**Kick-off: hydraulic excavator arm kit**

A consumer brand in science toys wants a table-top excavator that a child builds and then works with water. It should show how pressure moved by hand lifts a load. We make it under contract, 20,000 kits a year. The brand changes colours and outlines between runs.

**What it must do**
- Lift and dig as two separately controlled movements, by hand, with no electrics.
- Carry 20 g of beads or rice. A steady thumb push of 20 N must be enough.
- Dig on the table at least 80 mm ahead of its base, and empty over the rim of a cup 90 mm high.
- Stay where the child leaves it, loaded, and stand unaided on a level table at full reach.
- Survive a 50 N push. If someone leans on a control with 100 N while the arm is held, nothing may break. Anything that comes loose must go back by hand.

**Limits**
- Standing space with the arm at rest, hand controls aside: 400 x 100 x 200 mm.
- Mass, filled: 220 g at most.
- Packs unbuilt in the brand's carton, 250 x 180 x 40 mm.
- Indoor use, tap water, some spills.
- Age 8 and over, to EN 71. Built in about an hour without tools or glue.

**Cost**
- Ex-works cost of €4.50 a kit, and no more than €5,000 of dedicated tooling for the whole product.

**Our means**
We have injection presses, wire and tube forming, screen and sheet printing, die cutting, laser cutters, routers, sewing and carton packing. Regular suppliers cover turned parts, stampings, castings, springs, fasteners, tubing, laboratory and medical disposables, rubber goods and board.

---

**What the arm has to withstand**

1. **Three load cases.** Normal use is 20 N of thumb with 20 g in the bucket. Hard use is 50 N. The abuse case is a 100 N palm on a blocked arm. The payload weighs only 0.2 N, so the child's hand sizes the parts.

**Moving water by hand**

2. **Four equal 5 ml syringes, bought.** Each movement has a hand syringe, a tube and a driven syringe. Making cylinders would use up the tooling money. A 10 ml hand syringe would shorten the thumb's stroke, but its fill would ask for 10,000 / 122 = 82 mm of travel from a driven plunger that stops at 53 mm. With equal syringes the ram repeats the thumb's stroke.

3. **Lift and dig by pushing.** A push of 50 N leaves 45.5 N on the driven piston after 4.5 N of friction. Suction can never give more than 0.1 MPa x 122 mm² = 12 N.
   - The boom syringe therefore sits under the boom and lifts by pushing. Above the boom it would lift by suction.
   - The stick syringe lies above the boom and pushes a 32 mm lever, which drives the bucket inward. Below the boom it would dig by suction.

4. **Friction as the brake.** The syringes are ordered to a break-away force of 4.5 N. Two in a circuit resist with 9 N. Valves would add parts and leaks.

**Reach, lift and standing**

5. **Link lengths.** The boom pivot is 137 mm above the table and the boom is 127 mm long. The digging lip is 121 mm from the stick pivot. The boom moves through 56° and the stick through 66°.
   - With the stick out, the lip meets the table about 97 mm ahead of the tracks.
   - At the top, with its floor level, the bucket clears 137 + 127 x sin 43.5° - 122 = 102 mm. The stick needs the last 6° of its fold to hold the floor level up there.
   - With 20° less boom swing the level bucket would clear only about 65 mm. The lip could still rise to 105 mm, but when it passed 90 mm the floor would slope about 35° toward it and the load would be falling out.

6. **Boom torque.** I estimate stick and bucket at 28 g, and boom and stick cylinder at 22 g.
   - Stick, bucket and payload, all taken at the bucket's farthest point 230 mm out, with the rest at 127 mm, need at most 0.47 x 0.23 + 0.22 x 0.127 = 0.14 N m.
   - The shortest syringe lever is 26 mm, at the top. A 20 N thumb gives (20 - 9) x 0.85 x 0.026 = 0.24 N m there, with 15 % allowed for off-centre thrust.

7. **Stick torque.** Its shortest lever is 25 mm. Suction gives (12.2 - 4.5) x 0.85 x 0.025 = 0.16 N m. Stick, bucket and payload, taken at 115 mm, need 0.05 N m.

8. **Long tracks, fixed cab.** The tracks are 209 mm long and 60 mm wide overall. A base of about 105 g resists tipping forward with 1.03 N x 0.10 m = 0.10 N m, against at most 0.47 N x 0.175 m = 0.08 N m from stick, bucket and payload. Boom and stick cylinder balance close to the tracks' front edge. A turning cab would need a bearing and another control, and the brief asks for neither.

**Eighteen flat shapes, no moulds for them**

9. **Plywood, 3 mm, laser-cut.** Moulded plastic would need cavities for 18 different shapes, which breaks the tooling limit and freezes the outlines. A 4 mm sheet would add a third to about 140 g of wood and exceed 220 g. At the stick's pivot hole, 73 N on the 32 mm lever gives 73 x 32 / 2 / 119 mm³ = 10 MPa in each plate.

10. **Joints that ignore sheet thickness.** Plywood varies in thickness, so each slot is 0.2 mm shorter than its tab and grips along the length. Cross-halved joints have crush nibs that are 0.3 mm tight.

11. **Paired plates, nested.** A single boom plate beside a syringe would be twisted by the thrust. Pairs keep the thrust on the centre line. Stick, boom and mast measure 20, 27 and 34 mm over their plates, with 0.5 mm between neighbouring faces.

**Holding a smooth barrel**

12. **Rocking cradles.** The boom syringe swings by more than 30° as it works, so it cannot be fixed. Two cheeks take the ears of the finger flange. An end plate backs the barrel's shoulder and collars the tube. The boom cradle pivots 80.5 mm behind the flange and 8.5 mm below the barrel's axis, where its shaft passes under the tube. With the pivot under the barrel, 69 mm behind the flange, the plunger would meet its stop 20° before the top.

13. **Rod ends.** Two plates with T-slots push over the thumb disc. The slots are 0.2 mm wider than the disc, and small nibs take up the play. They can push and pull.

14. **Steel shafts, 2.5 mm, in C45 with nickel.** At 73 N the boom's push pin sees 36.5 N x 9.9 mm / 1.53 mm³ = 236 MPa. A 2 mm shaft would see 460 MPa, above the 340 MPa or so of normalised C45. In the rod ends a 6 mm wooden dowel would leave only 1.35 mm of plywood around its hole.

15. **Soft LDPE rings.** They replace nuts and clips and need no tools. Sixteen equal rings keep the plates on and space the inner parts. They are the only moulded piece of our own.

**Letting go before something breaks**

16. **Push-on PVC tube, 3 x 5 mm, without clips.** I expect it to slip off the hand syringe near 6 bar, which limits the driven piston to 0.6 x 122 = 73 N. A clipped tube would pass about 95 N into the plunger. The stick tube arches over the cab. The boom tube runs beside the keel and under an arch in the cab wall.

**Making**
- Plywood: colour the sheet, measure the batch, set the slots to it and laser-cut. All features are through-cuts.
- Shafts: cut steel wire to 48, 40 and 34 mm, chamfer and nickel-plate.
- Rings: injection-mould with 1° of draft and two core pins.
- Bought: four syringes with plunger stops, and PVC tube.

**Assembly and service**
1. Fill and bleed both circuits with the syringes loose: to the stop for the boom, to 5 ml for the stick. Thread each end plate on its tube before closing the circuit.
2. Join chassis, keel, tracks and deck.
3. Slide in the cab floor and press on the right mast.
4. Build the boom with its cylinder, set it in and add the left mast.
5. Build the bucket and stick, pin the stick cylinder to the stick's lever, lay both between the boom plates and fit the two pivot shafts with their rings.
6. Drop in the cab wall and lay down the hand syringes.

Rings pull off for repair. A tube that slips off is pushed back and its circuit bled again.

**Check against the brief**
- 20 g with a 20 N thumb: force met by calculation, room for rice missed at the top of the lift. The boom needs about 15 N of push. Swinging the loaded stick outward takes a pull of about 12 N instead. On the level floor a 35° heap fills about 490 mm² x 43 mm = 21 ml, which is 17 g of rice at 0.8 g/ml. With the boom 5° lower the floor tips back and holds about 20 g, but the bucket then clears the cup by only 2 mm. It must become wider or deeper.
- Digging 80 mm ahead: met, 97 mm at the points of the bucket's sides. The floor's edge stays about 3 mm off the table, so a thin layer is left behind.
- Cup rim at 90 mm: met by calculation. With its floor level the bucket clears 102 mm, 12 mm over the rim. Swinging the stick outward then lifts the bucket further and tips the load out.
- Holding its pose: to be tested. 9 N of friction faces about 5 N at the boom plunger, by the cautious sum in point 6 and the 26 mm lever at the top.
- Standing at full reach: to be tested. The margin rests on estimated masses.
- 50 N push and 100 N palm: to be tested, above all the plungers and the tube's slip-off pressure.
- Standing space: met, 337 x 70 x 157 mm.
- Mass: about 190 g estimated, to be weighed.
- Carton: the longest piece is 209 mm. The packing layout is to be tested.
- EN 71 and one-hour build: to be tested.
- Tap water and spills: not shown. Cutting after colouring leaves bare edges, so a water-resistant plywood glue and an edge seal must be chosen and tried wet.
- Colours and outlines: met, since neither needs a new tool.
- Cost: not costed, so the €4.50 and the €5,000 of tooling are both open. Laser-cut plywood, bought syringes and a single mould serve it. Laser time for 20,000 kits a year and prices for syringes and mould must be worked out before release.

**Weak spots I accept**
- The boom has no lower stop, so the bucket can dip over a table edge.
- Three degrees past the stick's outer end, its syringe's ears touch the boom.
- The last 7° of boom lift need a fill beyond the 6 ml scale.
- Pulling is weak.

design.py (build123d, millimetres) builds the pieces and their assembly, and ends with product, the parts list, where each made piece names the folder of its shop programs. Its other words: bodies: what moves as one, the first standing still; joins: how the copies of a body hold; joints: a tree, each at 0 in the pose drawn; stops: copies that meet at the end of a range; loops: pins that close a linkage; couples: gears, screws, belts and cables; cables: drawn only; order: each copy with the way it comes from, and how far; show: about six seconds of the product at work; digs: goes into the ground; carries: the load of its use; yearly: how many are made in a year; spec: the ratings, loads, sizes and flows of such a product; drives: what moves each axis; tools: tool points with their payload.

FILE: design.py
"""Hydraulic excavator kit: slotted plywood, two axes, each worked by a pair of water-filled syringes."""
import math
from collections import namedtuple

from build123d import *


# Sheet and fits
SHEET = 3  # set to the measured thickness of each batch
GRIP = 0.2  # every slot is this much shorter than its tab: twice the laser's scatter, whatever the sheet's thickness
PINCH = 0.08  # light press across a tab, which no joint relies on
SLOT = SHEET - PINCH
NIB_GRIP, NIB_L = 0.3, 2  # a slit grips by two crush nibs, tighter than laser and sheet scatter together
SLIP = 0.2  # where a piece slides to its place
LEAD = 0.5  # lead-in on tabs and slits
CORNER = 1
SIDE_PLAY = 0.5  # between nested plates

# Shafts and rings
SHAFT_D, SHAFT_CHAMFER = 2.5, 0.3
MAST_SHAFT_L, BOOM_SHAFT_L, STICK_SHAFT_L = 48, 40, 34
SLIP_D = SHAFT_D + SLIP  # the plain wire slips through the outer plates
RUNNING_D = SHAFT_D + 0.3  # and the inner plates run on it
RING_D, RING_L, RING_CHAMFER, RING_DRAFT = 6, 3.3, 0.3, 1
# Only the soft rings grip, on a short land between two funnels: about 15 N to push on
RING_BORE, RING_LAND, RING_MOUTH = SHAFT_D - 0.2, 1.3, SHAFT_D + 0.5

# Four like syringes of 5 ml, graduated to 6; X runs from the middle of the finger flange toward the thumb disc
# The driven barrels are short enough to end at their cradles' end plates
BORE, BARREL_D, BARREL_L, CLOSED_L = 12.45, 13.7, 73.8, 87
BARREL_FLOOR, SHOULDER_R = 1, 1.5
FLANGE_D, FLANGE_T, EAR_SPAN, EAR_W, EAR_R = 16, 2.2, 24, 12, 2
DISC_D, DISC_T = 13.5, 1.6
SCALE_ML, TICKS_PER_ML, TICK_W, TICK_DEPTH, TICK_ARC, LONG_TICK_ARC = 6, 5, 0.4, 0.1, 35, 70
FULL_STROKE, BEAD_H, BEAD_L = 53, 0.25, 1.5  # just past the scale, a bead in the bore stops the plunger's head
FRICTION_N = 4.5  # the break-away force to which the syringes are ordered
LUER_D, LUER_L, LUER_TAPER, LUER_BORE = 4, 9, 0.06, 2  # Luer slip nozzle, ISO 80369-7
LUER_ROOT = LUER_D + LUER_TAPER * LUER_L
RIB_T, RIB_PLAY, RIB_NECK, RIB_TAPER_L = 1.2, 0.6, 8, 24
PISTON_L, RIDGE_H, RIDGE_W, RIDGE_RAMP = 7, 0.5, 1, 0.8
HEAD_T, HEAD_PLAY = 1.2, 0.1  # the plunger's hard head runs in the bore and keeps side loads off the rubber
NECK_D, NECK_L, KNOB_D, KNOB_L = 5, 2, 7.5, 2  # the piston snaps over this knob
TUBE_D, TUBE_BORE, TUBE_LAP = 5, 3, 8.5  # soft PVC, stretched over the whole nozzle
WATER_D = 1.5

# Middle planes of the side plates, from the centre line
CHEEK_Y = STICK_Y = 8.5
BOOM_Y = STICK_Y + SHEET + SIDE_PLAY
MAST_Y = BOOM_Y + SHEET + SIDE_PLAY
BUCKET_Y = 23
TRACK_Y = 28.5
ROD_END_Y = (RIB_T + SHEET) / 2

# Undercarriage; X is the middle of a piece, and pitch lies between two tabs
TRACK_L, TRACK_H, TRACK_RAKE, TRACK_TOE_R, TRACK_TOP_R = 216, 32, 21, 4, 3
CHASSIS_X, CHASSIS_L, CHASSIS_Z = 9, 138, TRACK_H / 2
CHASSIS_TAB, CHASSIS_PITCH = 21, 67
DECK_X, DECK_L, DECK_W, DECK_R = 6.5, 133, 70, 2
DECK_TAB, DECK_PITCH, DECK_SLIT = 23, 68, SHEET + SLIP
DECK_TOP = TRACK_H + SHEET
KEEL_FRONT, KEEL_TOP, KEEL_R, HOOK_R = -49, 55.5, 5, 2
KEEL_REAR, KEEL_HEEL = 63, 70  # the heel lies under the deck
KEEL_TAB, KEEL_PITCH = 20, 76
KEEL_GAP = (-28, 30)  # between the hooks, room for the boom tube

# Cab and mast
FLOOR_X, FLOOR_L, FLOOR_Z = 7.5, 101, 49
FLOOR_TAB_X, FLOOR_TAB, FLOOR_PITCH = 9.5, 22, 61
FLOOR_STOP = 2  # a step in the floor's rear edge meets the keel when the floor is centred
FLOOR_TOP = FLOOR_Z + SHEET / 2
MAST_FRONT, MAST_REAR, MAST_FOOT_R, MAST_HEAD_R = -44, 62.5, 6, 9.5
MAST_WAIST_Z, MAST_FRONT_LEAN, MAST_BACK_LEAN = 85, 26, 32
ROOF_X, ROOF_Z, ROOF_R = -5.5, 87.5, 7
BONNET_Z, BONNET_FALL, BONNET_R = 74.5, 2.5, 6
WALL_X, WALL_W, WALL_TOP, WALL_R = 36.5, 50, 75, 2
WALL_LAP_Z = 62.5  # where the slits of wall and mast meet
ARCH_Y, ARCH_W, ARCH_H = 8, 6, 7  # the wall drops over the boom's tube, beside the keel
BOOM_PIVOT = Vector(-46, 0, 137)
CRADLE_PIVOT = Vector(-34, 0, 62.5)
SPARE_HOLE = (-24, 70.5)

# Boom; X runs from its pivot to the stick's
BOOM_L, BOOM_PUSH, BOOM_ROOT_R, BOOM_NOSE_R = 127, 90, 6.5, 8.5
BOOM_BACK = [(0, 6), (24, 10), (50, 11.5), (BOOM_L, 5.5)]
BOOM_BELLY = [(0, -6), (22, -0.5), (46, 0), (97, -7.5), (BOOM_L, -7.5)]

# Stick and bucket; X runs from the stick's pivot toward the bucket
STICK_W, STICK_LEVER, STICK_L, STICK_END_R = 15.5, 32, 82, 12.5
SEAT_W, SEAT_RAMP = STICK_W + SLIP + GRIP, 2  # the yoke slides down the stick and grips only here
YOKE_SEAT = STICK_L - math.sqrt(STICK_END_R**2 - (SEAT_W / 2) ** 2)
YOKE_L, YOKE_W, YOKE_R = 25, 55, 2
NECK_X, NECK_TOP, NECK_BOTTOM, THROAT_X = 67, 7, -5, 77
LIP = (108, -54)
BUCKET_BACK = [(123, -28.5), (120.5, -9), (113.5, -1), (99, NECK_TOP)]
TOP_END, TOP_TAB = 99, 15
SLAT_PITCH, SLAT_TAB, SCOOP_PITCH, SCOOP_TAB = 17, 10, 30, 15
PANEL_TURNS = (27, 72, 118)  # of the two slats and the floor, from the stick
PANEL_SETBACK = 0.7  # of each panel's ends from the corners

# Cradles and rod ends
CHEEK_W, CHEEK_REAR, CHEEK_HEAD_L, CHEEK_HEAD_W = 11.5, 80.5, 9, 18
CRADLE_FOOT_R = 5.5
# The stick's pivot lies below its barrel; the boom's lies behind it, below the tube, so that the plunger
# starts near home and reaches its bead only at the top of the lift
BOOM_DROP, STICK_DROP = 8.5, 10.5
BOOM_CRADLE_L, STICK_CRADLE_L = 80.5, 75  # flange to pivot
END_PLATE_H, END_PLATE_TAB = 13, 4
# The end plate collars the stretched tube on the nozzle's root, and so carries the barrel's rear end
NOZZLE_HOLE_D = round(math.sqrt(TUBE_D**2 - TUBE_BORE**2 + LUER_ROOT**2))
ROD_REACH, ROD_CLAW_L, ROD_CLAW_W = 9, 8.5, 19.5  # reach: from the shaft to the thumb disc
ROD_EYE_R = 4.5
ROD_SLOT, ROD_CLAW_GRIP = DISC_T + SLIP, 0.15  # the claws clear the disc at their necks and grip it at their tips

# Pose, ranges and ratings
BOOM_SLOPE, STICK_SLOPE = -7.5, -57.5
BOOM_RANGE, STICK_RANGE = (-5, 51), (-56, 10)  # with the boom at 51 and the stick at -56 the bucket's floor is level, 102 mm up
THUMB_N, HARD_THUMB_N, PALM_N, PAYLOAD_KG = 20, 50, 100, 0.02
SLIP_OFF_BAR = 6  # by then a tube has slipped off its hand syringe, which spares the plungers
GUIDE_LOSS = 0.15  # of a driven plunger's force, lost to its off-centre thrust
PISTON_AREA = math.pi * BORE**2 / 4
SUCTION_N = 0.1 * PISTON_AREA  # all that the air can push a driven plunger back with
BOOM_HAND_AT, STICK_HAND_AT = (220, -2), (312, 41)  # flanges of the hand syringes on the table

SHOULDER_X = FLANGE_T / 2 - BARREL_L
BORE_END_X = SHOULDER_X + BARREL_FLOOR
PLUNGER_L = CLOSED_L - BARREL_FLOOR


def heading(at, slope):
    """Frame at a point, with X forward and rising by slope, and Y to the machine's left."""
    return Pos(at) * Rot(0, slope, 0) * Rot(0, 0, 180)


def point(frame, x, y=0, z=0):
    return (frame * Pos(x, y, z)).position


def aim(pivot, pin, drop):
    """Slope of a syringe that rocks on pivot and aims at pin, and the distance from pivot to pin along it."""
    span = pin - pivot
    return math.degrees(math.atan2(span.Z, -span.X) - math.asin(drop / span.length)), math.sqrt(span.length**2 - drop**2)


def ram(pivot, pin, cradle_l, drop):
    """Frame at that syringe's flange, and the distance on to the pin."""
    slope, length = aim(pivot, pin, drop)
    return heading(pivot, slope) * Pos(cradle_l, 0, drop), length - cradle_l


Sweep = namedtuple("Sweep", "rock stroke lever")


def sweep(pivot, pin, drop, axis, ends):
    """Over a joint's range: how far the cradle rocks and the plunger moves, and the syringe's shortest lever."""
    pins = [axis + (pin - axis).rotate(Axis.Y, angle) for angle in range(ends[0], ends[1] + 1)]
    rocks, strokes = ([aim(pivot, p, drop)[k] - aim(pivot, pin, drop)[k] for p in pins] for k in (0, 1))
    lever = min(abs((p - axis).cross((p - pivot).normalized()).Y) for p in pins)
    return Sweep([math.floor(min(rocks)), math.ceil(max(rocks))], [min(strokes), max(strokes)], lever)


def lying(at):
    """Frame of a hand syringe that lies on its flange and its shoulder, thumb disc to the rear."""
    tilt = math.degrees(math.atan((FLANGE_D - BARREL_D) / 2 / (BARREL_L - FLANGE_T - SHOULDER_R)))
    return Pos(*at, FLANGE_D / 2) * Rot(0, -tilt, 0) * Pos(FLANGE_T / 2, 0, 0)


def panel_frames():
    """Middles of the two slats and the floor, in the plane of the bucket's side."""
    corner, frames = Pos(TOP_END, 0), []
    for pitch, turn in zip((SLAT_PITCH, SLAT_PITCH, SCOOP_PITCH), PANEL_TURNS):
        start = Pos(corner.position) * Rot(0, 0, -turn)
        frames.append(start * Pos(pitch / 2, 0))
        corner = start * Pos(pitch, 0)
    return frames


BOOM = heading(BOOM_PIVOT, BOOM_SLOPE)
STICK_PIVOT, BOOM_PIN = point(BOOM, BOOM_L), point(BOOM, BOOM_PUSH)
STICK = heading(STICK_PIVOT, STICK_SLOPE)
STICK_PIN = point(STICK, -STICK_LEVER)
BOOM_RAM, BOOM_ROD = ram(CRADLE_PIVOT, BOOM_PIN, BOOM_CRADLE_L, BOOM_DROP)
STICK_RAM, STICK_ROD = ram(BOOM_PIVOT, STICK_PIN, STICK_CRADLE_L, STICK_DROP)
BOOM_SWEEP = sweep(CRADLE_PIVOT, BOOM_PIN, BOOM_DROP, BOOM_PIVOT, BOOM_RANGE)
STICK_SWEEP = sweep(BOOM_PIVOT, STICK_PIN, STICK_DROP, STICK_PIVOT, STICK_RANGE)
BOOM_HAND, STICK_HAND = lying(BOOM_HAND_AT), lying(STICK_HAND_AT)
END_PLATE_X = SHOULDER_X - SHEET / 2
PANELS = panel_frames()
TOP_L = TOP_END - PANEL_SETBACK - YOKE_SEAT
TOP_X = YOKE_SEAT + TOP_L / 2
KEEL_X = (KEEL_FRONT + KEEL_HEEL) / 2


def tongue(length, span):
    """A strip along Y whose two ends are tabs with lead-ins."""
    with BuildSketch(mode=Mode.PRIVATE) as strip:
        Rectangle(length, span)
        chamfer(strip.vertices(), LEAD)
    return strip.sketch


def slit(depth, width=SLOT, nibs=True):
    """A slit along X from a mouth with lead-ins at the origin, with a crush nib half way along each side."""
    nib = [((depth - NIB_L) / 2, width / 2), (depth / 2, (SHEET - NIB_GRIP) / 2), ((depth + NIB_L) / 2, width / 2)] if nibs else []
    half = [(-SHEET, width / 2 + LEAD), (0, width / 2 + LEAD), (LEAD, width / 2), *nib, (depth, width / 2)]
    with BuildSketch(mode=Mode.PRIVATE) as cut:
        Polygon(*[(x, -y) for x, y in half], *half[::-1], align=None)
    return cut.sketch


def nearest(sketch, *spots):
    return [sketch.vertices().sort_by_distance((*spot, 0))[0] for spot in spots]


def make_track():
    toe, top = TRACK_L / 2, TRACK_L / 2 - TRACK_RAKE
    with BuildPart() as track:
        with BuildSketch() as plan:
            Polygon((-toe, 0), (toe, 0), (top, TRACK_H), (-top, TRACK_H), align=None)
            fillet(nearest(plan, (-toe, 0), (toe, 0)), TRACK_TOE_R)
            fillet(nearest(plan, (-top, TRACK_H), (top, TRACK_H)), TRACK_TOP_R)
            with Locations((DECK_X, TRACK_H)), GridLocations(DECK_PITCH, 0, 2, 1):
                add(tongue(DECK_TAB, 2 * SHEET))
            with Locations((CHASSIS_X, CHASSIS_Z)), GridLocations(CHASSIS_PITCH, 0, 2, 1):
                Rectangle(CHASSIS_TAB - GRIP, SLOT, mode=Mode.SUBTRACT)
        extrude(amount=SHEET)
    return track.part


def make_chassis():
    with BuildPart() as chassis:
        with BuildSketch():
            Rectangle(CHASSIS_L, 2 * TRACK_Y - SHEET)
            with GridLocations(CHASSIS_PITCH, 0, 2, 1):
                add(tongue(CHASSIS_TAB, 2 * TRACK_Y + SHEET))
            with Locations((KEEL_X - CHASSIS_X, 0)), GridLocations(KEEL_PITCH, 0, 2, 1):
                Rectangle(KEEL_TAB - GRIP, SLOT, mode=Mode.SUBTRACT)
        extrude(amount=SHEET)
    return chassis.part


def make_keel():
    foot = CHASSIS_Z + SHEET / 2
    with BuildPart() as keel:
        with BuildSketch() as plan:
            Polygon((KEEL_FRONT, foot), (KEEL_HEEL, foot), (KEEL_HEEL, TRACK_H), (KEEL_REAR, TRACK_H),
                    (KEEL_REAR, KEEL_TOP), (KEEL_FRONT, KEEL_TOP), align=None)
            fillet(plan.vertices().group_by(Axis.Y)[-1], KEEL_R)
            with Locations((KEEL_X, foot)), GridLocations(KEEL_PITCH, 0, 2, 1):
                add(tongue(KEEL_TAB, 2 * SHEET))
            # The cab floor slides in sideways under two hooks
            with Locations((FLOOR_X, FLOOR_Z)):
                Rectangle(FLOOR_L - GRIP, SLOT, mode=Mode.SUBTRACT)
            with Locations((KEEL_GAP[0], FLOOR_Z)):
                Rectangle(KEEL_GAP[1] - KEEL_GAP[0], KEEL_TOP, align=Align.MIN, mode=Mode.SUBTRACT)
            fillet(nearest(plan, *[(x, KEEL_TOP) for x in KEEL_GAP]), HOOK_R)
        extrude(amount=SHEET)
    return keel.part


def make_deck():
    with BuildPart() as deck:
        with BuildSketch():
            RectangleRounded(DECK_L, DECK_W, DECK_R)
            with GridLocations(DECK_PITCH, 2 * TRACK_Y, 2, 2):
                Rectangle(DECK_TAB - GRIP, SLOT, mode=Mode.SUBTRACT)
            with Locations((-DECK_L / 2, 0)):
                add(slit(KEEL_REAR + SIDE_PLAY - DECK_X + DECK_L / 2, DECK_SLIT, nibs=False), mode=Mode.SUBTRACT)
        extrude(amount=SHEET)
    return deck.part


def make_cab_floor():
    side = MAST_Y - SHEET / 2
    with BuildPart() as floor:
        with BuildSketch():
            add(tongue(FLOOR_L, 2 * side))
            with Locations((FLOOR_TAB_X - FLOOR_X, 0)), GridLocations(FLOOR_PITCH, 0, 2, 1):
                add(tongue(FLOOR_TAB, 2 * MAST_Y + SHEET))
            with Locations((FLOOR_L / 2, -side)):
                Rectangle(2 * FLOOR_STOP, side - SHEET / 2, align=(Align.CENTER, Align.MIN))
        extrude(amount=SHEET)
    return floor.part


def make_mast():
    head = Vector(BOOM_PIVOT.X, BOOM_PIVOT.Z)
    brow, crown, nape = (head + Vector(MAST_HEAD_R, 0).rotate(Axis.Z, a) for a in (180 + MAST_FRONT_LEAN, 90, MAST_BACK_LEAN))
    cab_rear, bonnet_end = WALL_X - SLOT / 2, (MAST_REAR, BONNET_Z - BONNET_FALL)
    with BuildPart() as mast:
        with BuildSketch() as plan:
            with BuildLine():
                Polyline(nape, (ROOF_X, ROOF_Z), (cab_rear, ROOF_Z), (cab_rear, WALL_LAP_Z), (cab_rear + SLOT, WALL_LAP_Z),
                         (cab_rear + SLOT, BONNET_Z), bonnet_end, (MAST_REAR, DECK_TOP), (MAST_FRONT, DECK_TOP), (MAST_FRONT, MAST_WAIST_Z))
                TangentArc((MAST_FRONT, MAST_WAIST_Z), brow, tangent=(0, 1))
                ThreePointArc(brow, crown, nape)
            make_face()
            fillet(nearest(plan, (MAST_FRONT, DECK_TOP), (MAST_REAR, DECK_TOP)), MAST_FOOT_R)
            fillet(nearest(plan, (cab_rear, ROOF_Z)), ROOF_R)
            fillet(nearest(plan, bonnet_end), BONNET_R)
            chamfer(nearest(plan, (cab_rear + SLOT, BONNET_Z)), LEAD)
            with Locations((FLOOR_TAB_X, FLOOR_Z)), GridLocations(FLOOR_PITCH, 0, 2, 1):
                Rectangle(FLOOR_TAB - GRIP, SLOT, mode=Mode.SUBTRACT)
            with Locations(head, (CRADLE_PIVOT.X, CRADLE_PIVOT.Z), SPARE_HOLE):
                Circle(SLIP_D / 2, mode=Mode.SUBTRACT)
        extrude(amount=SHEET)
    return mast.part


def make_cab_wall():
    with BuildPart() as wall:
        with BuildSketch():
            RectangleRounded(WALL_W, WALL_TOP - FLOOR_TOP, WALL_R, align=(Align.CENTER, Align.MIN))
            with GridLocations(2 * MAST_Y, 0, 2, 1):
                add(slit(WALL_LAP_Z - FLOOR_TOP), rotation=90, mode=Mode.SUBTRACT)
            # The middle slit straddles the keel and keeps the cab centred
            add(slit(KEEL_TOP + SIDE_PLAY - FLOOR_TOP, SHEET + SLIP, nibs=False), rotation=90, mode=Mode.SUBTRACT)
            with Locations((ARCH_Y, 0)):
                SlotOverall(2 * ARCH_H, ARCH_W, rotation=90, mode=Mode.SUBTRACT)
        extrude(amount=SHEET)
    return wall.part


def make_boom_plate():
    with BuildPart() as boom:
        with BuildSketch():
            with BuildLine():
                back = ThreePointArc(*BOOM_BACK[:3])
                TangentArc(*BOOM_BACK[2:], tangent=back % 1)
                belly = ThreePointArc(*BOOM_BELLY[:3])
                TangentArc(*BOOM_BELLY[2:4], tangent=belly % 1)
                Polyline(*BOOM_BELLY[3:], BOOM_BACK[-1])
                Line(BOOM_BACK[0], BOOM_BELLY[0])
            make_face()
            Circle(BOOM_ROOT_R)
            with Locations((BOOM_L, 0)):
                Circle(BOOM_NOSE_R)
            Circle(RUNNING_D / 2, mode=Mode.SUBTRACT)
            with Locations((BOOM_PUSH, 0), (BOOM_L, 0)):
                Circle(SLIP_D / 2, mode=Mode.SUBTRACT)
        extrude(amount=SHEET)
    return boom.part


def make_stick_plate():
    ramp = YOKE_SEAT - SHEET
    seat = [(ramp - SEAT_RAMP, STICK_W / 2), (ramp, SEAT_W / 2), (STICK_L, SEAT_W / 2)]
    with BuildPart() as stick:
        with BuildSketch():
            with Locations(((STICK_L - STICK_LEVER) / 2, 0)):
                SlotCenterToCenter(STICK_L + STICK_LEVER, STICK_W)
            Polygon(*[(x, -y) for x, y in seat], *seat[::-1], align=None)
            with Locations((STICK_L, 0)):
                Circle(STICK_END_R)
            # The round end is cross-halved with the bucket's top
            with Locations((STICK_L + STICK_END_R, 0)):
                add(slit(STICK_END_R), rotation=180, mode=Mode.SUBTRACT)
            Circle(RUNNING_D / 2, mode=Mode.SUBTRACT)
            with Locations((-STICK_LEVER, 0)):
                Circle(SLIP_D / 2, mode=Mode.SUBTRACT)
        extrude(amount=SHEET)
    return stick.part


def make_yoke():
    with BuildPart() as yoke:
        with BuildSketch():
            RectangleRounded(YOKE_W, YOKE_L, YOKE_R)
            with GridLocations(2 * STICK_Y, 0, 2, 1):
                Rectangle(SHEET + SLIP, SEAT_W - GRIP, mode=Mode.SUBTRACT)
            with Locations((0, (NECK_TOP + NECK_BOTTOM) / 2)), GridLocations(2 * BUCKET_Y, 0, 2, 1):
                Rectangle(SLOT, NECK_TOP - NECK_BOTTOM - GRIP, mode=Mode.SUBTRACT)
        extrude(amount=SHEET)
    return yoke.part


def make_bucket_side():
    with BuildPart() as side:
        with BuildSketch() as plan:
            Polygon((NECK_X, NECK_TOP), (NECK_X, NECK_BOTTOM), (THROAT_X, NECK_BOTTOM), LIP, *BUCKET_BACK, align=None)
            chamfer(plan.vertices().group_by(Axis.X)[0], LEAD)
            fillet(nearest(plan, LIP, *BUCKET_BACK), CORNER)
            for place, tab in zip((Pos(TOP_X, 0), *PANELS), (TOP_TAB, SLAT_TAB, SLAT_TAB, SCOOP_TAB)):
                with Locations(place):
                    Rectangle(tab - GRIP, SLOT, mode=Mode.SUBTRACT)
        extrude(amount=SHEET)
    return side.part


def make_bucket_top():
    with BuildPart() as top:
        with BuildSketch():
            Rectangle(TOP_L, 2 * BUCKET_Y - SHEET)
            add(tongue(TOP_TAB, 2 * BUCKET_Y + SHEET))
            with Locations((-TOP_L / 2, 0)), GridLocations(0, 2 * STICK_Y, 1, 2):
                add(slit(STICK_L - YOKE_SEAT), mode=Mode.SUBTRACT)
        extrude(amount=SHEET)
    return top.part


def bucket_panel(pitch, tab):
    with BuildPart() as panel:
        with BuildSketch():
            Rectangle(pitch - 2 * PANEL_SETBACK, 2 * BUCKET_Y - SHEET)
            add(tongue(tab, 2 * BUCKET_Y + SHEET))
        extrude(amount=SHEET)
    return panel.part


def make_bucket_slat():
    return bucket_panel(SLAT_PITCH, SLAT_TAB)


def make_bucket_floor():
    return bucket_panel(SCOOP_PITCH, SCOOP_TAB)


def cheek(cradle_l, drop):
    with BuildPart() as plate:
        with BuildSketch() as plan:
            Rectangle(CHEEK_REAR, CHEEK_W, align=(Align.MAX, Align.CENTER))
            fillet(plan.vertices().group_by(Axis.X)[0], CORNER)
            RectangleRounded(CHEEK_HEAD_L, CHEEK_HEAD_W, CORNER)
            with Locations((-cradle_l, -drop / 2)):
                SlotCenterToCenter(drop, 2 * CRADLE_FOOT_R, rotation=90)
            Rectangle(FLANGE_T - PINCH, EAR_W - GRIP, mode=Mode.SUBTRACT)
            with Locations((END_PLATE_X, 0)):
                Rectangle(SLOT, END_PLATE_TAB - GRIP, mode=Mode.SUBTRACT)
            with Locations((-cradle_l, -drop)):
                Circle(RUNNING_D / 2, mode=Mode.SUBTRACT)
        extrude(amount=SHEET)
    return plate.part


def make_boom_cheek():
    return cheek(BOOM_CRADLE_L, BOOM_DROP)


def make_stick_cheek():
    return cheek(STICK_CRADLE_L, STICK_DROP)


def make_end_plate():
    with BuildPart() as plate:
        with BuildSketch():
            Rectangle(2 * CHEEK_Y - SHEET, END_PLATE_H)
            add(tongue(END_PLATE_TAB, 2 * CHEEK_Y + SHEET), rotation=90)
            Circle(NOZZLE_HOLE_D / 2, mode=Mode.SUBTRACT)
        extrude(amount=SHEET)
    return plate.part


def make_rod_end():
    disc = -ROD_REACH - DISC_T / 2
    with BuildPart() as claw:
        with BuildSketch():
            with Locations((disc, 0)):
                RectangleRounded(ROD_CLAW_L, ROD_CLAW_W, CORNER)
            Rectangle(ROD_REACH, 2 * ROD_EYE_R, align=(Align.MAX, Align.CENTER))
            Circle(ROD_EYE_R)
            # A T-slot for the thumb disc and the plunger's level rib
            with Locations((-ROD_REACH, 0)):
                Rectangle(ROD_SLOT, DISC_D, align=(Align.MAX, Align.CENTER), mode=Mode.SUBTRACT)
                Rectangle(ROD_CLAW_L, DISC_T, align=(Align.MAX, Align.CENTER), mode=Mode.SUBTRACT)
            # A nib at the tip of each claw springs on the disc's back
            with Locations((-ROD_REACH - ROD_SLOT, 0)), GridLocations(0, DISC_T + NIB_L, 1, 2):
                Polygon((0, -NIB_L / 2), (SLIP + ROD_CLAW_GRIP, 0), (0, NIB_L / 2), align=None)
            Circle(RUNNING_D / 2, mode=Mode.SUBTRACT)
        extrude(amount=SHEET)
    return claw.part


def shaft(length):
    with BuildPart() as rod:
        Cylinder(SHAFT_D / 2, length)
        chamfer(rod.edges().filter_by(GeomType.CIRCLE), SHAFT_CHAMFER)
    return rod.part


def make_mast_shaft():
    return shaft(MAST_SHAFT_L)


def make_boom_shaft():
    return shaft(BOOM_SHAFT_L)


def make_stick_shaft():
    return shaft(STICK_SHAFT_L)


def make_ring():
    top, funnel = RING_D / 2 - RING_L * math.tan(math.radians(RING_DRAFT)), (RING_L - RING_LAND) / 2
    with BuildPart() as ring:
        with BuildSketch(Plane.XZ) as section:
            Polygon((RING_MOUTH / 2, 0), (RING_D / 2, 0), (top, RING_L), (RING_MOUTH / 2, RING_L),
                    (RING_BORE / 2, RING_L - funnel), (RING_BORE / 2, funnel), align=None)
            chamfer(nearest(section, (top, RING_L)), RING_CHAMFER)
        revolve(axis=Axis.Z)
    return ring.part


def make_syringe_barrel():
    mouth, tip, r = FLANGE_T / 2, SHOULDER_X - LUER_L, BORE / 2
    bead, tick_pitch = BORE_END_X + FULL_STROKE + PISTON_L + HEAD_T, 1000 / PISTON_AREA / TICKS_PER_ML
    with BuildPart() as body:
        with BuildSketch() as section:
            Polygon((mouth, r), (mouth, BARREL_D / 2), (SHOULDER_X, BARREL_D / 2), (SHOULDER_X, LUER_ROOT / 2),
                    (tip, LUER_D / 2), (tip, LUER_BORE / 2), (BORE_END_X, LUER_BORE / 2), (BORE_END_X, r),
                    (bead, r), (bead, r - BEAD_H), (bead + BEAD_L, r), align=None)
            fillet(nearest(section, (SHOULDER_X, BARREL_D / 2)), SHOULDER_R)
        revolve(axis=Axis.X)
        with BuildSketch(Plane.YZ):
            Circle(FLANGE_D / 2)
            RectangleRounded(EAR_SPAN, EAR_W, EAR_R)
            Circle(r, mode=Mode.SUBTRACT)
        extrude(amount=mouth, both=True)
        # The scale by which a circuit is filled, with a long tick at each ml
        for step, arc in ((1, TICK_ARC), (TICKS_PER_ML, LONG_TICK_ARC)):
            with BuildSketch(Plane.XZ):
                with Locations([(BORE_END_X + n * tick_pitch, BARREL_D / 2) for n in range(step, SCALE_ML * TICKS_PER_ML + 1, step)]):
                    Rectangle(TICK_W, 2 * TICK_DEPTH)
            revolve(axis=Axis.X, revolution_arc=arc, mode=Mode.SUBTRACT)
    return body.part


def make_syringe_plunger():
    """The origin is the outer face of the thumb disc."""
    head, rib = PISTON_L - PLUNGER_L, (BORE - RIB_PLAY) / 2
    discs = ((0, DISC_D, DISC_T), (head + HEAD_T, BORE - HEAD_PLAY, HEAD_T), (head, NECK_D, NECK_L), (head - NECK_L, KNOB_D, KNOB_L))
    with BuildPart() as rod:
        with BuildSketch(Plane.XY, Plane.XZ):
            Polygon((0, RIB_NECK / 2), (-RIB_TAPER_L, rib), (head, rib), (head, -rib), (-RIB_TAPER_L, -rib), (0, -RIB_NECK / 2), align=None)
        extrude(amount=RIB_T / 2, both=True)
        for start, d, length in discs:
            with BuildSketch(Plane.YZ.offset(start)):
                Circle(d / 2)
            extrude(amount=-length)
    return rod.part


def make_syringe_piston():
    """A rubber cap with two sealing ridges, drawn squeezed as it sits in the bore; the origin is its wet face."""
    r, knob = BORE / 2, PISTON_L - NECK_L
    waist = r - RIDGE_H
    with BuildPart() as cap:
        with BuildSketch():
            Polygon((0, 0), (knob - KNOB_L, 0), (knob - KNOB_L, KNOB_D / 2), (knob, KNOB_D / 2), (knob, NECK_D / 2), (PISTON_L, NECK_D / 2),
                    (PISTON_L, waist), (PISTON_L - RIDGE_RAMP, r), (PISTON_L - RIDGE_RAMP - RIDGE_W, r), (PISTON_L - 2 * RIDGE_RAMP - RIDGE_W, waist),
                    (2 * RIDGE_RAMP + RIDGE_W, waist), (RIDGE_RAMP + RIDGE_W, r), (RIDGE_RAMP, r), (0, waist), align=None)
        revolve(axis=Axis.X)
    return cap.part


def make_hand_barrel():
    return make_syringe_barrel()


def make_hand_plunger():
    return make_syringe_plunger()


def make_hand_piston():
    return make_syringe_piston()


MID_SHEET = Pos(0, 0, -SHEET / 2)


def upright(y, x=0):
    """Stands a plate in the XZ plane, its middle at y."""
    return Pos(x, y, 0) * Rot(90, 0, 0) * MID_SHEET


def level(x, z):
    return Pos(x, 0, z) * MID_SHEET


def across(x, z=0):
    """Stands a plate in the YZ plane, its middle at x."""
    return Pos(x, 0, z) * Rot(0, 0, 90) * Rot(90, 0, 0) * MID_SHEET


def panel_place(frame):
    return STICK * Rot(90, 0, 0) * frame * Rot(-90, 0, 0) * MID_SHEET


def on_shaft(at, y=0):
    """Along the shaft at a point, from y outward."""
    return Pos(at) * Pos(0, y, 0) * Rot(90 if y < 0 else -90, 0, 0)


PINS = (BOOM_PIVOT, CRADLE_PIVOT, STICK_PIVOT, BOOM_PIN, STICK_PIN)
OUTER_RINGS = [(at, y + SHEET / 2) for at, y in zip(PINS, (MAST_Y, MAST_Y, BOOM_Y, BOOM_Y, STICK_Y))]
# Inner rings are spacers. One pair centres the boom's cradle; two pairs keep the boom's rod ends on their disc
# and are the shoulders that hold the boom plates apart, clear of the stick
INNER_RINGS = [(CRADLE_PIVOT, MAST_Y - SHEET / 2 - SLIP - RING_L), *[(BOOM_PIN, BOOM_Y - SHEET / 2 - n * RING_L) for n in (2, 1)]]
RAMS, HANDS = (BOOM_RAM, STICK_RAM), (BOOM_HAND, STICK_HAND)
RAM_DISCS = [frame * Pos(rod - ROD_REACH, 0, 0) for frame, rod in zip(RAMS, (BOOM_ROD, STICK_ROD))]
HAND_DISCS = [frame * Pos(SHOULDER_X + CLOSED_L + s.stroke[1], 0, 0) for frame, s in zip(HANDS, (BOOM_SWEEP, STICK_SWEEP))]
RAM_PISTONS = [disc * Pos(-PLUNGER_L, 0, 0) for disc in RAM_DISCS]
HAND_PISTONS = [disc * Pos(-PLUNGER_L, 0, 0) for disc in HAND_DISCS]

if __name__ == "__main__":
    track, mast, boom_plate, stick_plate = make_track(), make_mast(), make_boom_plate(), make_stick_plate()
    bucket_side, bucket_slat = make_bucket_side(), make_bucket_slat()
    boom_cheek, stick_cheek, end_plate, rod_end = make_boom_cheek(), make_stick_cheek(), make_end_plate(), make_rod_end()
    mast_shaft, boom_shaft, ring = make_mast_shaft(), make_boom_shaft(), make_ring()
    syringe_barrel, syringe_plunger, syringe_piston = make_syringe_barrel(), make_syringe_plunger(), make_syringe_piston()
    hand_barrel, hand_plunger, hand_piston = make_hand_barrel(), make_hand_plunger(), make_hand_piston()
    assembly = Compound(children=[
        level(CHASSIS_X, CHASSIS_Z) * make_chassis(),  # Chassis-1
        upright(0) * make_keel(),  # Keel-1
        upright(-TRACK_Y) * track,  # Left track-1
        upright(TRACK_Y) * track,  # Right track-1
        level(DECK_X, DECK_TOP - SHEET / 2) * make_deck(),  # Deck-1
        level(FLOOR_X, FLOOR_Z) * make_cab_floor(),  # Cab floor-1
        upright(-MAST_Y) * mast,  # Left mast-1
        upright(MAST_Y) * mast,  # Right mast-1
        across(WALL_X, FLOOR_TOP) * make_cab_wall(),  # Cab wall-1
        BOOM * upright(BOOM_Y) * boom_plate,  # Left boom plate-1
        BOOM * upright(-BOOM_Y) * boom_plate,  # Right boom plate-1
        STICK * upright(STICK_Y) * stick_plate,  # Left stick plate-1
        STICK * upright(-STICK_Y) * stick_plate,  # Right stick plate-1
        STICK * across(YOKE_SEAT - SHEET / 2) * make_yoke(),  # Yoke-1
        STICK * upright(BUCKET_Y) * bucket_side,  # Left bucket side-1
        STICK * upright(-BUCKET_Y) * bucket_side,  # Right bucket side-1
        STICK * level(TOP_X, 0) * make_bucket_top(),  # Bucket top-1
        panel_place(PANELS[0]) * bucket_slat,  # Bucket slat-1
        panel_place(PANELS[1]) * bucket_slat,  # Bucket slat-2
        panel_place(PANELS[2]) * make_bucket_floor(),  # Bucket floor-1
        BOOM_RAM * upright(CHEEK_Y) * boom_cheek,  # Left boom cheek-1
        BOOM_RAM * upright(-CHEEK_Y) * boom_cheek,  # Right boom cheek-1
        STICK_RAM * upright(CHEEK_Y) * stick_cheek,  # Left stick cheek-1
        STICK_RAM * upright(-CHEEK_Y) * stick_cheek,  # Right stick cheek-1
        BOOM_RAM * across(END_PLATE_X) * end_plate,  # End plate-1
        STICK_RAM * across(END_PLATE_X) * end_plate,  # End plate-2
        BOOM_RAM * upright(ROD_END_Y, BOOM_ROD) * rod_end,  # Left rod end-1
        BOOM_RAM * upright(-ROD_END_Y, BOOM_ROD) * rod_end,  # Right rod end-1
        STICK_RAM * upright(ROD_END_Y, STICK_ROD) * rod_end,  # Left rod end-2
        STICK_RAM * upright(-ROD_END_Y, STICK_ROD) * rod_end,  # Right rod end-2
        *[on_shaft(at) * mast_shaft for at in PINS[:2]],  # Mast shaft
        *[on_shaft(at) * boom_shaft for at in PINS[2:4]],  # Boom shaft
        on_shaft(STICK_PIN) * make_stick_shaft(),  # Stick shaft-1
        *[on_shaft(at, side * y) * ring for at, y in OUTER_RINGS + INNER_RINGS for side in (-1, 1)],  # Ring
        *[place * syringe_barrel for place in RAMS],  # Syringe barrel
        *[place * syringe_plunger for place in RAM_DISCS],  # Syringe plunger
        *[place * syringe_piston for place in RAM_PISTONS],  # Syringe piston
        *[place * hand_barrel for place in HANDS],  # Hand barrel
        *[place * hand_plunger for place in HAND_DISCS],  # Hand plunger
        *[place * hand_piston for place in HAND_PISTONS],  # Hand piston
    ])


def xyz(vector):
    return [round(v, 4) for v in vector]


def way(frame, x=1):
    return xyz(point(frame, x) - point(frame, 0))


def put(*copies, come=None, travel=15):
    return {"put": list(copies), **({"from": come, "travel": travel} if come else {})}


def rings(pair):
    """Left and right ring: pairs 1 to 5 on the ends of the shafts, 6 to 8 inside."""
    return f"Ring-{2 * pair - 1}", f"Ring-{2 * pair}"


def both(name, n=1):
    return [f"Left {name}-{n}", f"Right {name}-{n}"]


def syringe(n, kind="Syringe"):
    return [f"{kind} {part}-{n}" for part in ("barrel", "plunger", "piston")]


def from_both_sides(left, right, travel=25):
    return [put(left, come=LEFT, travel=travel), put(right, come=RIGHT, travel=travel)]


def cylinder_steps(name, n, frame):
    """The syringe comes on its filled and bled tube, on which the end plate is already threaded."""
    return [put(*syringe(n)), put(f"End plate-{n}", come=way(frame, -1)),
            *from_both_sides(*both(f"{name} cheek")), *from_both_sides(*both("rod end", n))]


def water_force(hand_n):
    """N of the water on a driven piston, for a force on the hand plunger, until the tube slips off."""
    return min(hand_n - FRICTION_N, SLIP_OFF_BAR / 10 * PISTON_AREA)


def torques(lever):
    """N m at the joint's shortest lever, less the friction of both pistons and the guide: rated either way, peak when pushing."""
    forces = {"rated": min(water_force(THUMB_N), SUCTION_N), "peak": water_force(HARD_THUMB_N)}
    return {name: round((force - FRICTION_N) * (1 - GUIDE_LOSS) * lever / 1000, 2) for name, force in forces.items()}


def nozzle(frame, back=0):
    """A point on the nozzle's axis, back from its tip."""
    return xyz(point(frame, SHOULDER_X - LUER_L + back))


def circuit(name, k, route):
    """The tube from a driven syringe to its hand syringe, and the water in it from piston to piston."""
    driven, hand, cradle = RAMS[k], HANDS[k], f"{name} cradle"
    tube = [[cradle, nozzle(driven), way(driven, -1)], *route, ["base", nozzle(hand), way(hand)]]
    return [
        {"d": TUBE_D, "finish": "clear", "through": [
            [cradle, nozzle(driven, TUBE_LAP), way(driven, -1)], *tube, ["base", nozzle(hand, TUBE_LAP), way(hand)]]},
        {"d": WATER_D, "finish": "clear", "through": [
            [f"{name} rod", xyz(RAM_PISTONS[k].position), way(driven, -1)], *tube,
            [f"{name} thumb", xyz(HAND_PISTONS[k].position), way(hand)]]},
    ]


LEFT, RIGHT, UP = [0, -1, 0], [0, 1, 0], [0, 0, 1]
YELLOW, TEAL, ORANGE = "#fad620 paint", "#1fb09a paint", "#ee7018 paint"
HAND_SYRINGE = f"syringe 5 ml, graduated to {SCALE_ML} ml, Luer slip, bore {BORE}, with rubber piston and plunger stop"
SYRINGE = f"{HAND_SYRINGE}, as hydraulic cylinder"
TUBE_Z = FLOOR_TOP + ARCH_H - ARCH_W / 2
PAIRED = ("track", "mast", "boom plate", "stick plate", "bucket side", "boom cheek", "stick cheek", "rod end")
SINGLE = {"Chassis": ORANGE, "Keel": TEAL, "Deck": ORANGE, "Cab floor": ORANGE, "Cab wall": TEAL, "Yoke": ORANGE,
          "Bucket top": ORANGE, "Bucket slat": ORANGE, "Bucket floor": ORANGE, "End plate": TEAL}
BUCKET_PANELS = ["Bucket top-1", "Bucket slat-1", "Bucket slat-2", "Bucket floor-1"]


def plywood(name, finish):
    return {"folder": name.lower().replace(" ", "_"), "material": "plywood", "finish": finish}


product = {
    "name": "Hydraulic excavator arm kit",
    "yearly": 20000,
    "pieces": {
        **{name: plywood(name, finish) for name, finish in SINGLE.items()},
        **{f"{side} {name}": plywood(name, finish) for name in PAIRED for side, finish in (("Left", YELLOW), ("Right", TEAL))},
        **{f"{link} shaft": {"folder": f"{link.lower()}_shaft", "material": "steel C45", "finish": "nickel"} for link in ("Mast", "Boom", "Stick")},
        "Ring": {"folder": "ring", "material": "LDPE", "finish": "#f2561d plastic"},
        "Syringe barrel": {"bought": SYRINGE, "material": "PP", "finish": "clear", "grams": 2.3},
        "Syringe plunger": {"bought": SYRINGE, "material": "PP", "finish": "white plastic", "grams": 2.2},
        "Syringe piston": {"bought": SYRINGE, "material": "rubber", "finish": "black rubber", "grams": 0.7},
        "Hand barrel": {"bought": HAND_SYRINGE, "material": "PP", "finish": "clear", "grams": 2.3},
        "Hand plunger": {"bought": HAND_SYRINGE, "material": "PP", "finish": "white plastic", "grams": 2.2},
        "Hand piston": {"bought": HAND_SYRINGE, "material": "rubber", "finish": "black rubber", "grams": 0.7},
    },
    # The hand syringes lie loose on the table, tied only by their tubes; their barrels count with the base
    "bodies": {
        "base": ["Chassis-1"],
        "boom": [*both("boom plate"), "Boom shaft-1", "Boom shaft-2", *rings(3), *rings(4), *rings(7), *rings(8)],
        "stick": [*both("stick plate"), "Yoke-1", *both("bucket side"), *BUCKET_PANELS, "Stick shaft-1", *rings(5)],
        "boom cradle": [*both("boom cheek"), "End plate-1", "Syringe barrel-1"],
        "boom rod": [*syringe(1)[1:], *both("rod end", 1)],
        "stick cradle": [*both("stick cheek"), "End plate-2", "Syringe barrel-2"],
        "stick rod": [*syringe(2)[1:], *both("rod end", 2)],
        "boom thumb": syringe(1, "Hand")[1:],
        "stick thumb": syringe(2, "Hand")[1:],
    },
    "joins": [[a, b, "press"] for a, others in [
        ("Chassis-1", ["Keel-1", *both("track")]),
        ("Deck-1", both("track")),
        ("Cab floor-1", ["Keel-1", *both("mast")]),
        ("Cab wall-1", both("mast")),
        *[(panel, both("bucket side")) for panel in BUCKET_PANELS],
        ("Bucket top-1", both("stick plate")),
        ("Yoke-1", both("stick plate") + both("bucket side")),
        *[(f"{piece}-{n}", both(f"{name} cheek")) for n, name in ((1, "boom"), (2, "stick")) for piece in ("End plate", "Syringe barrel")],
        *[(f"Syringe plunger-{n}", both("rod end", n)) for n in (1, 2)],
        ("Mast shaft-1", rings(1)),
        ("Mast shaft-2", [*rings(2), *rings(6)]),
        ("Boom shaft-1", rings(3)),
        ("Boom shaft-2", [*rings(4), *rings(7), *rings(8)]),
        ("Stick shaft-1", rings(5)),
    ] for b in others],
    "joints": [
        # Below 0 the bucket dips over a table's edge; the boom has no stop there
        {"name": "boom", "type": "hinge", "on": "base", "moves": "boom", "at": xyz(BOOM_PIVOT), "axis": RIGHT, "range": list(BOOM_RANGE)},
        # On a table the boom rises 3 degrees before the bucket can swing through; 3 degrees past the
        # outer end, the ears of the stick's syringe come down on the boom
        {"name": "stick", "type": "hinge", "on": "boom", "moves": "stick", "at": xyz(STICK_PIVOT), "axis": RIGHT, "range": list(STICK_RANGE)},
        {"name": "boom cradle", "type": "hinge", "on": "base", "moves": "boom cradle", "at": xyz(CRADLE_PIVOT), "axis": RIGHT, "range": BOOM_SWEEP.rock},
        {"name": "boom ram", "type": "slide", "on": "boom cradle", "moves": "boom rod", "at": xyz(point(BOOM_RAM, 0)), "axis": way(BOOM_RAM), "range": BOOM_SWEEP.stroke},
        # This cradle rocks on the mast's shaft, as the boom does; its angle counts from the boom
        {"name": "stick cradle", "type": "hinge", "on": "boom", "moves": "stick cradle", "at": xyz(BOOM_PIVOT), "axis": RIGHT, "range": STICK_SWEEP.rock},
        {"name": "stick ram", "type": "slide", "on": "stick cradle", "moves": "stick rod", "at": xyz(point(STICK_RAM, 0)), "axis": way(STICK_RAM), "range": STICK_SWEEP.stroke},
        {"name": "boom thumb", "type": "slide", "on": "base", "moves": "boom thumb", "at": xyz(point(BOOM_HAND, 0)), "axis": way(BOOM_HAND, -1), "range": BOOM_SWEEP.stroke},
        {"name": "stick thumb", "type": "slide", "on": "base", "moves": "stick thumb", "at": xyz(point(STICK_HAND, 0)), "axis": way(STICK_HAND, -1), "range": STICK_SWEEP.stroke},
    ],
    # A circuit holds one hand syringe's fill at most, so no driven piston can be pushed past its own barrel's bead
    "stops": [
        {"joint": "boom ram", "at": BOOM_SWEEP.stroke[1], "between": ["Syringe plunger-1", "Syringe barrel-1"]},
        {"joint": "boom thumb", "at": BOOM_SWEEP.stroke[1], "between": ["Hand piston-1", "Hand barrel-1"]},
        {"joint": "stick thumb", "at": STICK_SWEEP.stroke[1], "between": ["Hand piston-2", "Hand barrel-2"]},
    ],
    "loops": [
        {"between": ["boom rod", "boom"], "at": xyz(BOOM_PIN), "axis": RIGHT},
        {"between": ["stick rod", "stick"], "at": xyz(STICK_PIN), "axis": RIGHT},
    ],
    "couples": [
        {"follows": "boom thumb", "drive": "boom ram", "ratio": 1, "cable": True},
        {"follows": "stick thumb", "drive": "stick ram", "ratio": 1, "cable": True},
    ],
    # The pistons' friction holds the pose: 9 N at a driven plunger against about 5 N of arm and payload.
    # A hand is the only controller and sets the speed; the stick is lifted by suction, and has its peak only in digging
    "drives": [
        {"joint": "boom", "by": syringe(1)[:2], **torques(BOOM_SWEEP.lever), "speed": 25},
        {"joint": "stick", "by": syringe(2)[:2], **torques(STICK_SWEEP.lever), "speed": 40},
    ],
    "digs": [*both("bucket side"), *BUCKET_PANELS],
    "tools": [{"on": "Bucket floor-1", "at": xyz(point(panel_place(PANELS[2]), 0)), "payload_kg": PAYLOAD_KG}],
    "carries": [{"on": ["Bucket floor-1"], "newtons": round(9.81 * PAYLOAD_KG, 1)}],
    # Nothing is electric. The supply is a thumb on each hand syringe: 20 N give 1.3 bar of water, 50 N give 3.7.
    # Boom circuit: hand syringe 1, PVC tube along the cab floor and under the wall's arch, driven syringe 1.
    # Stick circuit: hand syringe 2, PVC tube over the cab, driven syringe 2.
    "cables": [
        *circuit("boom", 0, [["base", [KEEL_GAP[1], ARCH_Y, TUBE_Z], [1, 0, 0]], ["base", [FLOOR_X + FLOOR_L / 2, ARCH_Y, TUBE_Z], [1, 0, 0]],
                             ["base", [92, 4, 30], [1, -0.2, -1.3]]]),
        *circuit("stick", 1, [["stick cradle", [0, 0, 146], [1, 0, -0.15]], ["base", [61, 8, 109], [1, 0.25, -1.1]],
                              ["base", [134, 25, 37], [1, 0.22, -0.65]]]),
    ],
    # Both circuits are filled and closed first, with the syringes still loose in the hand:
    # push a tube on a hand syringe, draw water, and drive the air out with the nozzle up;
    # draw up to the bead for the boom, and to the 5 ml tick for the stick;
    # thread the end plate on the tube, and push the tube on the driven syringe, whose plunger is right home.
    # No tube is opened after that: each hand syringe hangs on its tube until it is laid down at the end.
    "order": [
        put("Chassis-1"),
        put("Keel-1", come=UP),
        *from_both_sides(*both("track")),
        put("Deck-1", come=UP, travel=30),
        put("Cab floor-1", come=LEFT, travel=45),
        put("Right mast-1", come=RIGHT),
        {"group": "boom and cylinder", "steps": [
            *cylinder_steps("boom", 1, BOOM_RAM),
            put("Boom shaft-2", come=LEFT, travel=BOOM_SHAFT_L),
            *from_both_sides(*rings(7)),
            *from_both_sides(*rings(8)),
            *from_both_sides(*both("boom plate")),
            *from_both_sides(*rings(4)),
            put("Mast shaft-2", come=LEFT, travel=MAST_SHAFT_L),
            *from_both_sides(*rings(6))]},
        put("@boom and cylinder", come=LEFT, travel=70),
        put("Left mast-1", come=LEFT),
        *from_both_sides(*rings(2)),
        {"group": "stick cylinder", "steps": cylinder_steps("stick", 2, STICK_RAM)},
        {"group": "stick and bucket", "steps": [
            put("Right bucket side-1"),
            *[put(panel, come=LEFT) for panel in BUCKET_PANELS],
            put("Left bucket side-1", come=LEFT),
            put(*both("stick plate"), come=way(STICK, -1), travel=35),
            put("Yoke-1", come=way(STICK, -1), travel=120),
            put("@stick cylinder", come=way(STICK_RAM, -1), travel=30),
            put("Stick shaft-1", come=LEFT, travel=STICK_SHAFT_L),
            *from_both_sides(*rings(5))]},
        put("@stick and bucket", come=[-1, 0, 1], travel=50),
        put("Mast shaft-1", come=LEFT, travel=MAST_SHAFT_L),
        *from_both_sides(*rings(1)),
        put("Boom shaft-1", come=LEFT, travel=BOOM_SHAFT_L),
        *from_both_sides(*rings(3)),
        put("Cab wall-1", come=UP, travel=45),
        put(*syringe(1, "Hand"), come=UP, travel=20),
        put(*syringe(2, "Hand"), come=UP, travel=20),
    ],
    "show": [
        {"move": {"boom": 12, "stick": 9}, "seconds": 1},
        {"move": {"boom": 2}, "seconds": 0.7},
        {"move": {"boom": 5, "stick": -35}, "seconds": 1.3},
        {"move": {"boom": 50, "stick": -55}, "seconds": 1.8},
        {"move": {"stick": 9}, "seconds": 1.6},
        {"move": {"boom": 0, "stick": 0}, "seconds": 2},
    ],
    "spec": {
        "grams": 190,
        "flows": [{"of": "water", "bar": round(10 * water_force(HARD_THUMB_N) / PISTON_AREA, 1), "bore": WATER_D,
                   "in": nozzle(frame, LUER_L + 2 * BARREL_FLOOR), "out": nozzle(frame, LUER_BORE)} for frame in RAMS + HANDS],
        # A palm on a hand plunger while the arm is held fast
        "loads": [{"joint": joint, "newtons": round(water_force(PALM_N))} for joint in ("boom ram", "stick ram")],
    },
}
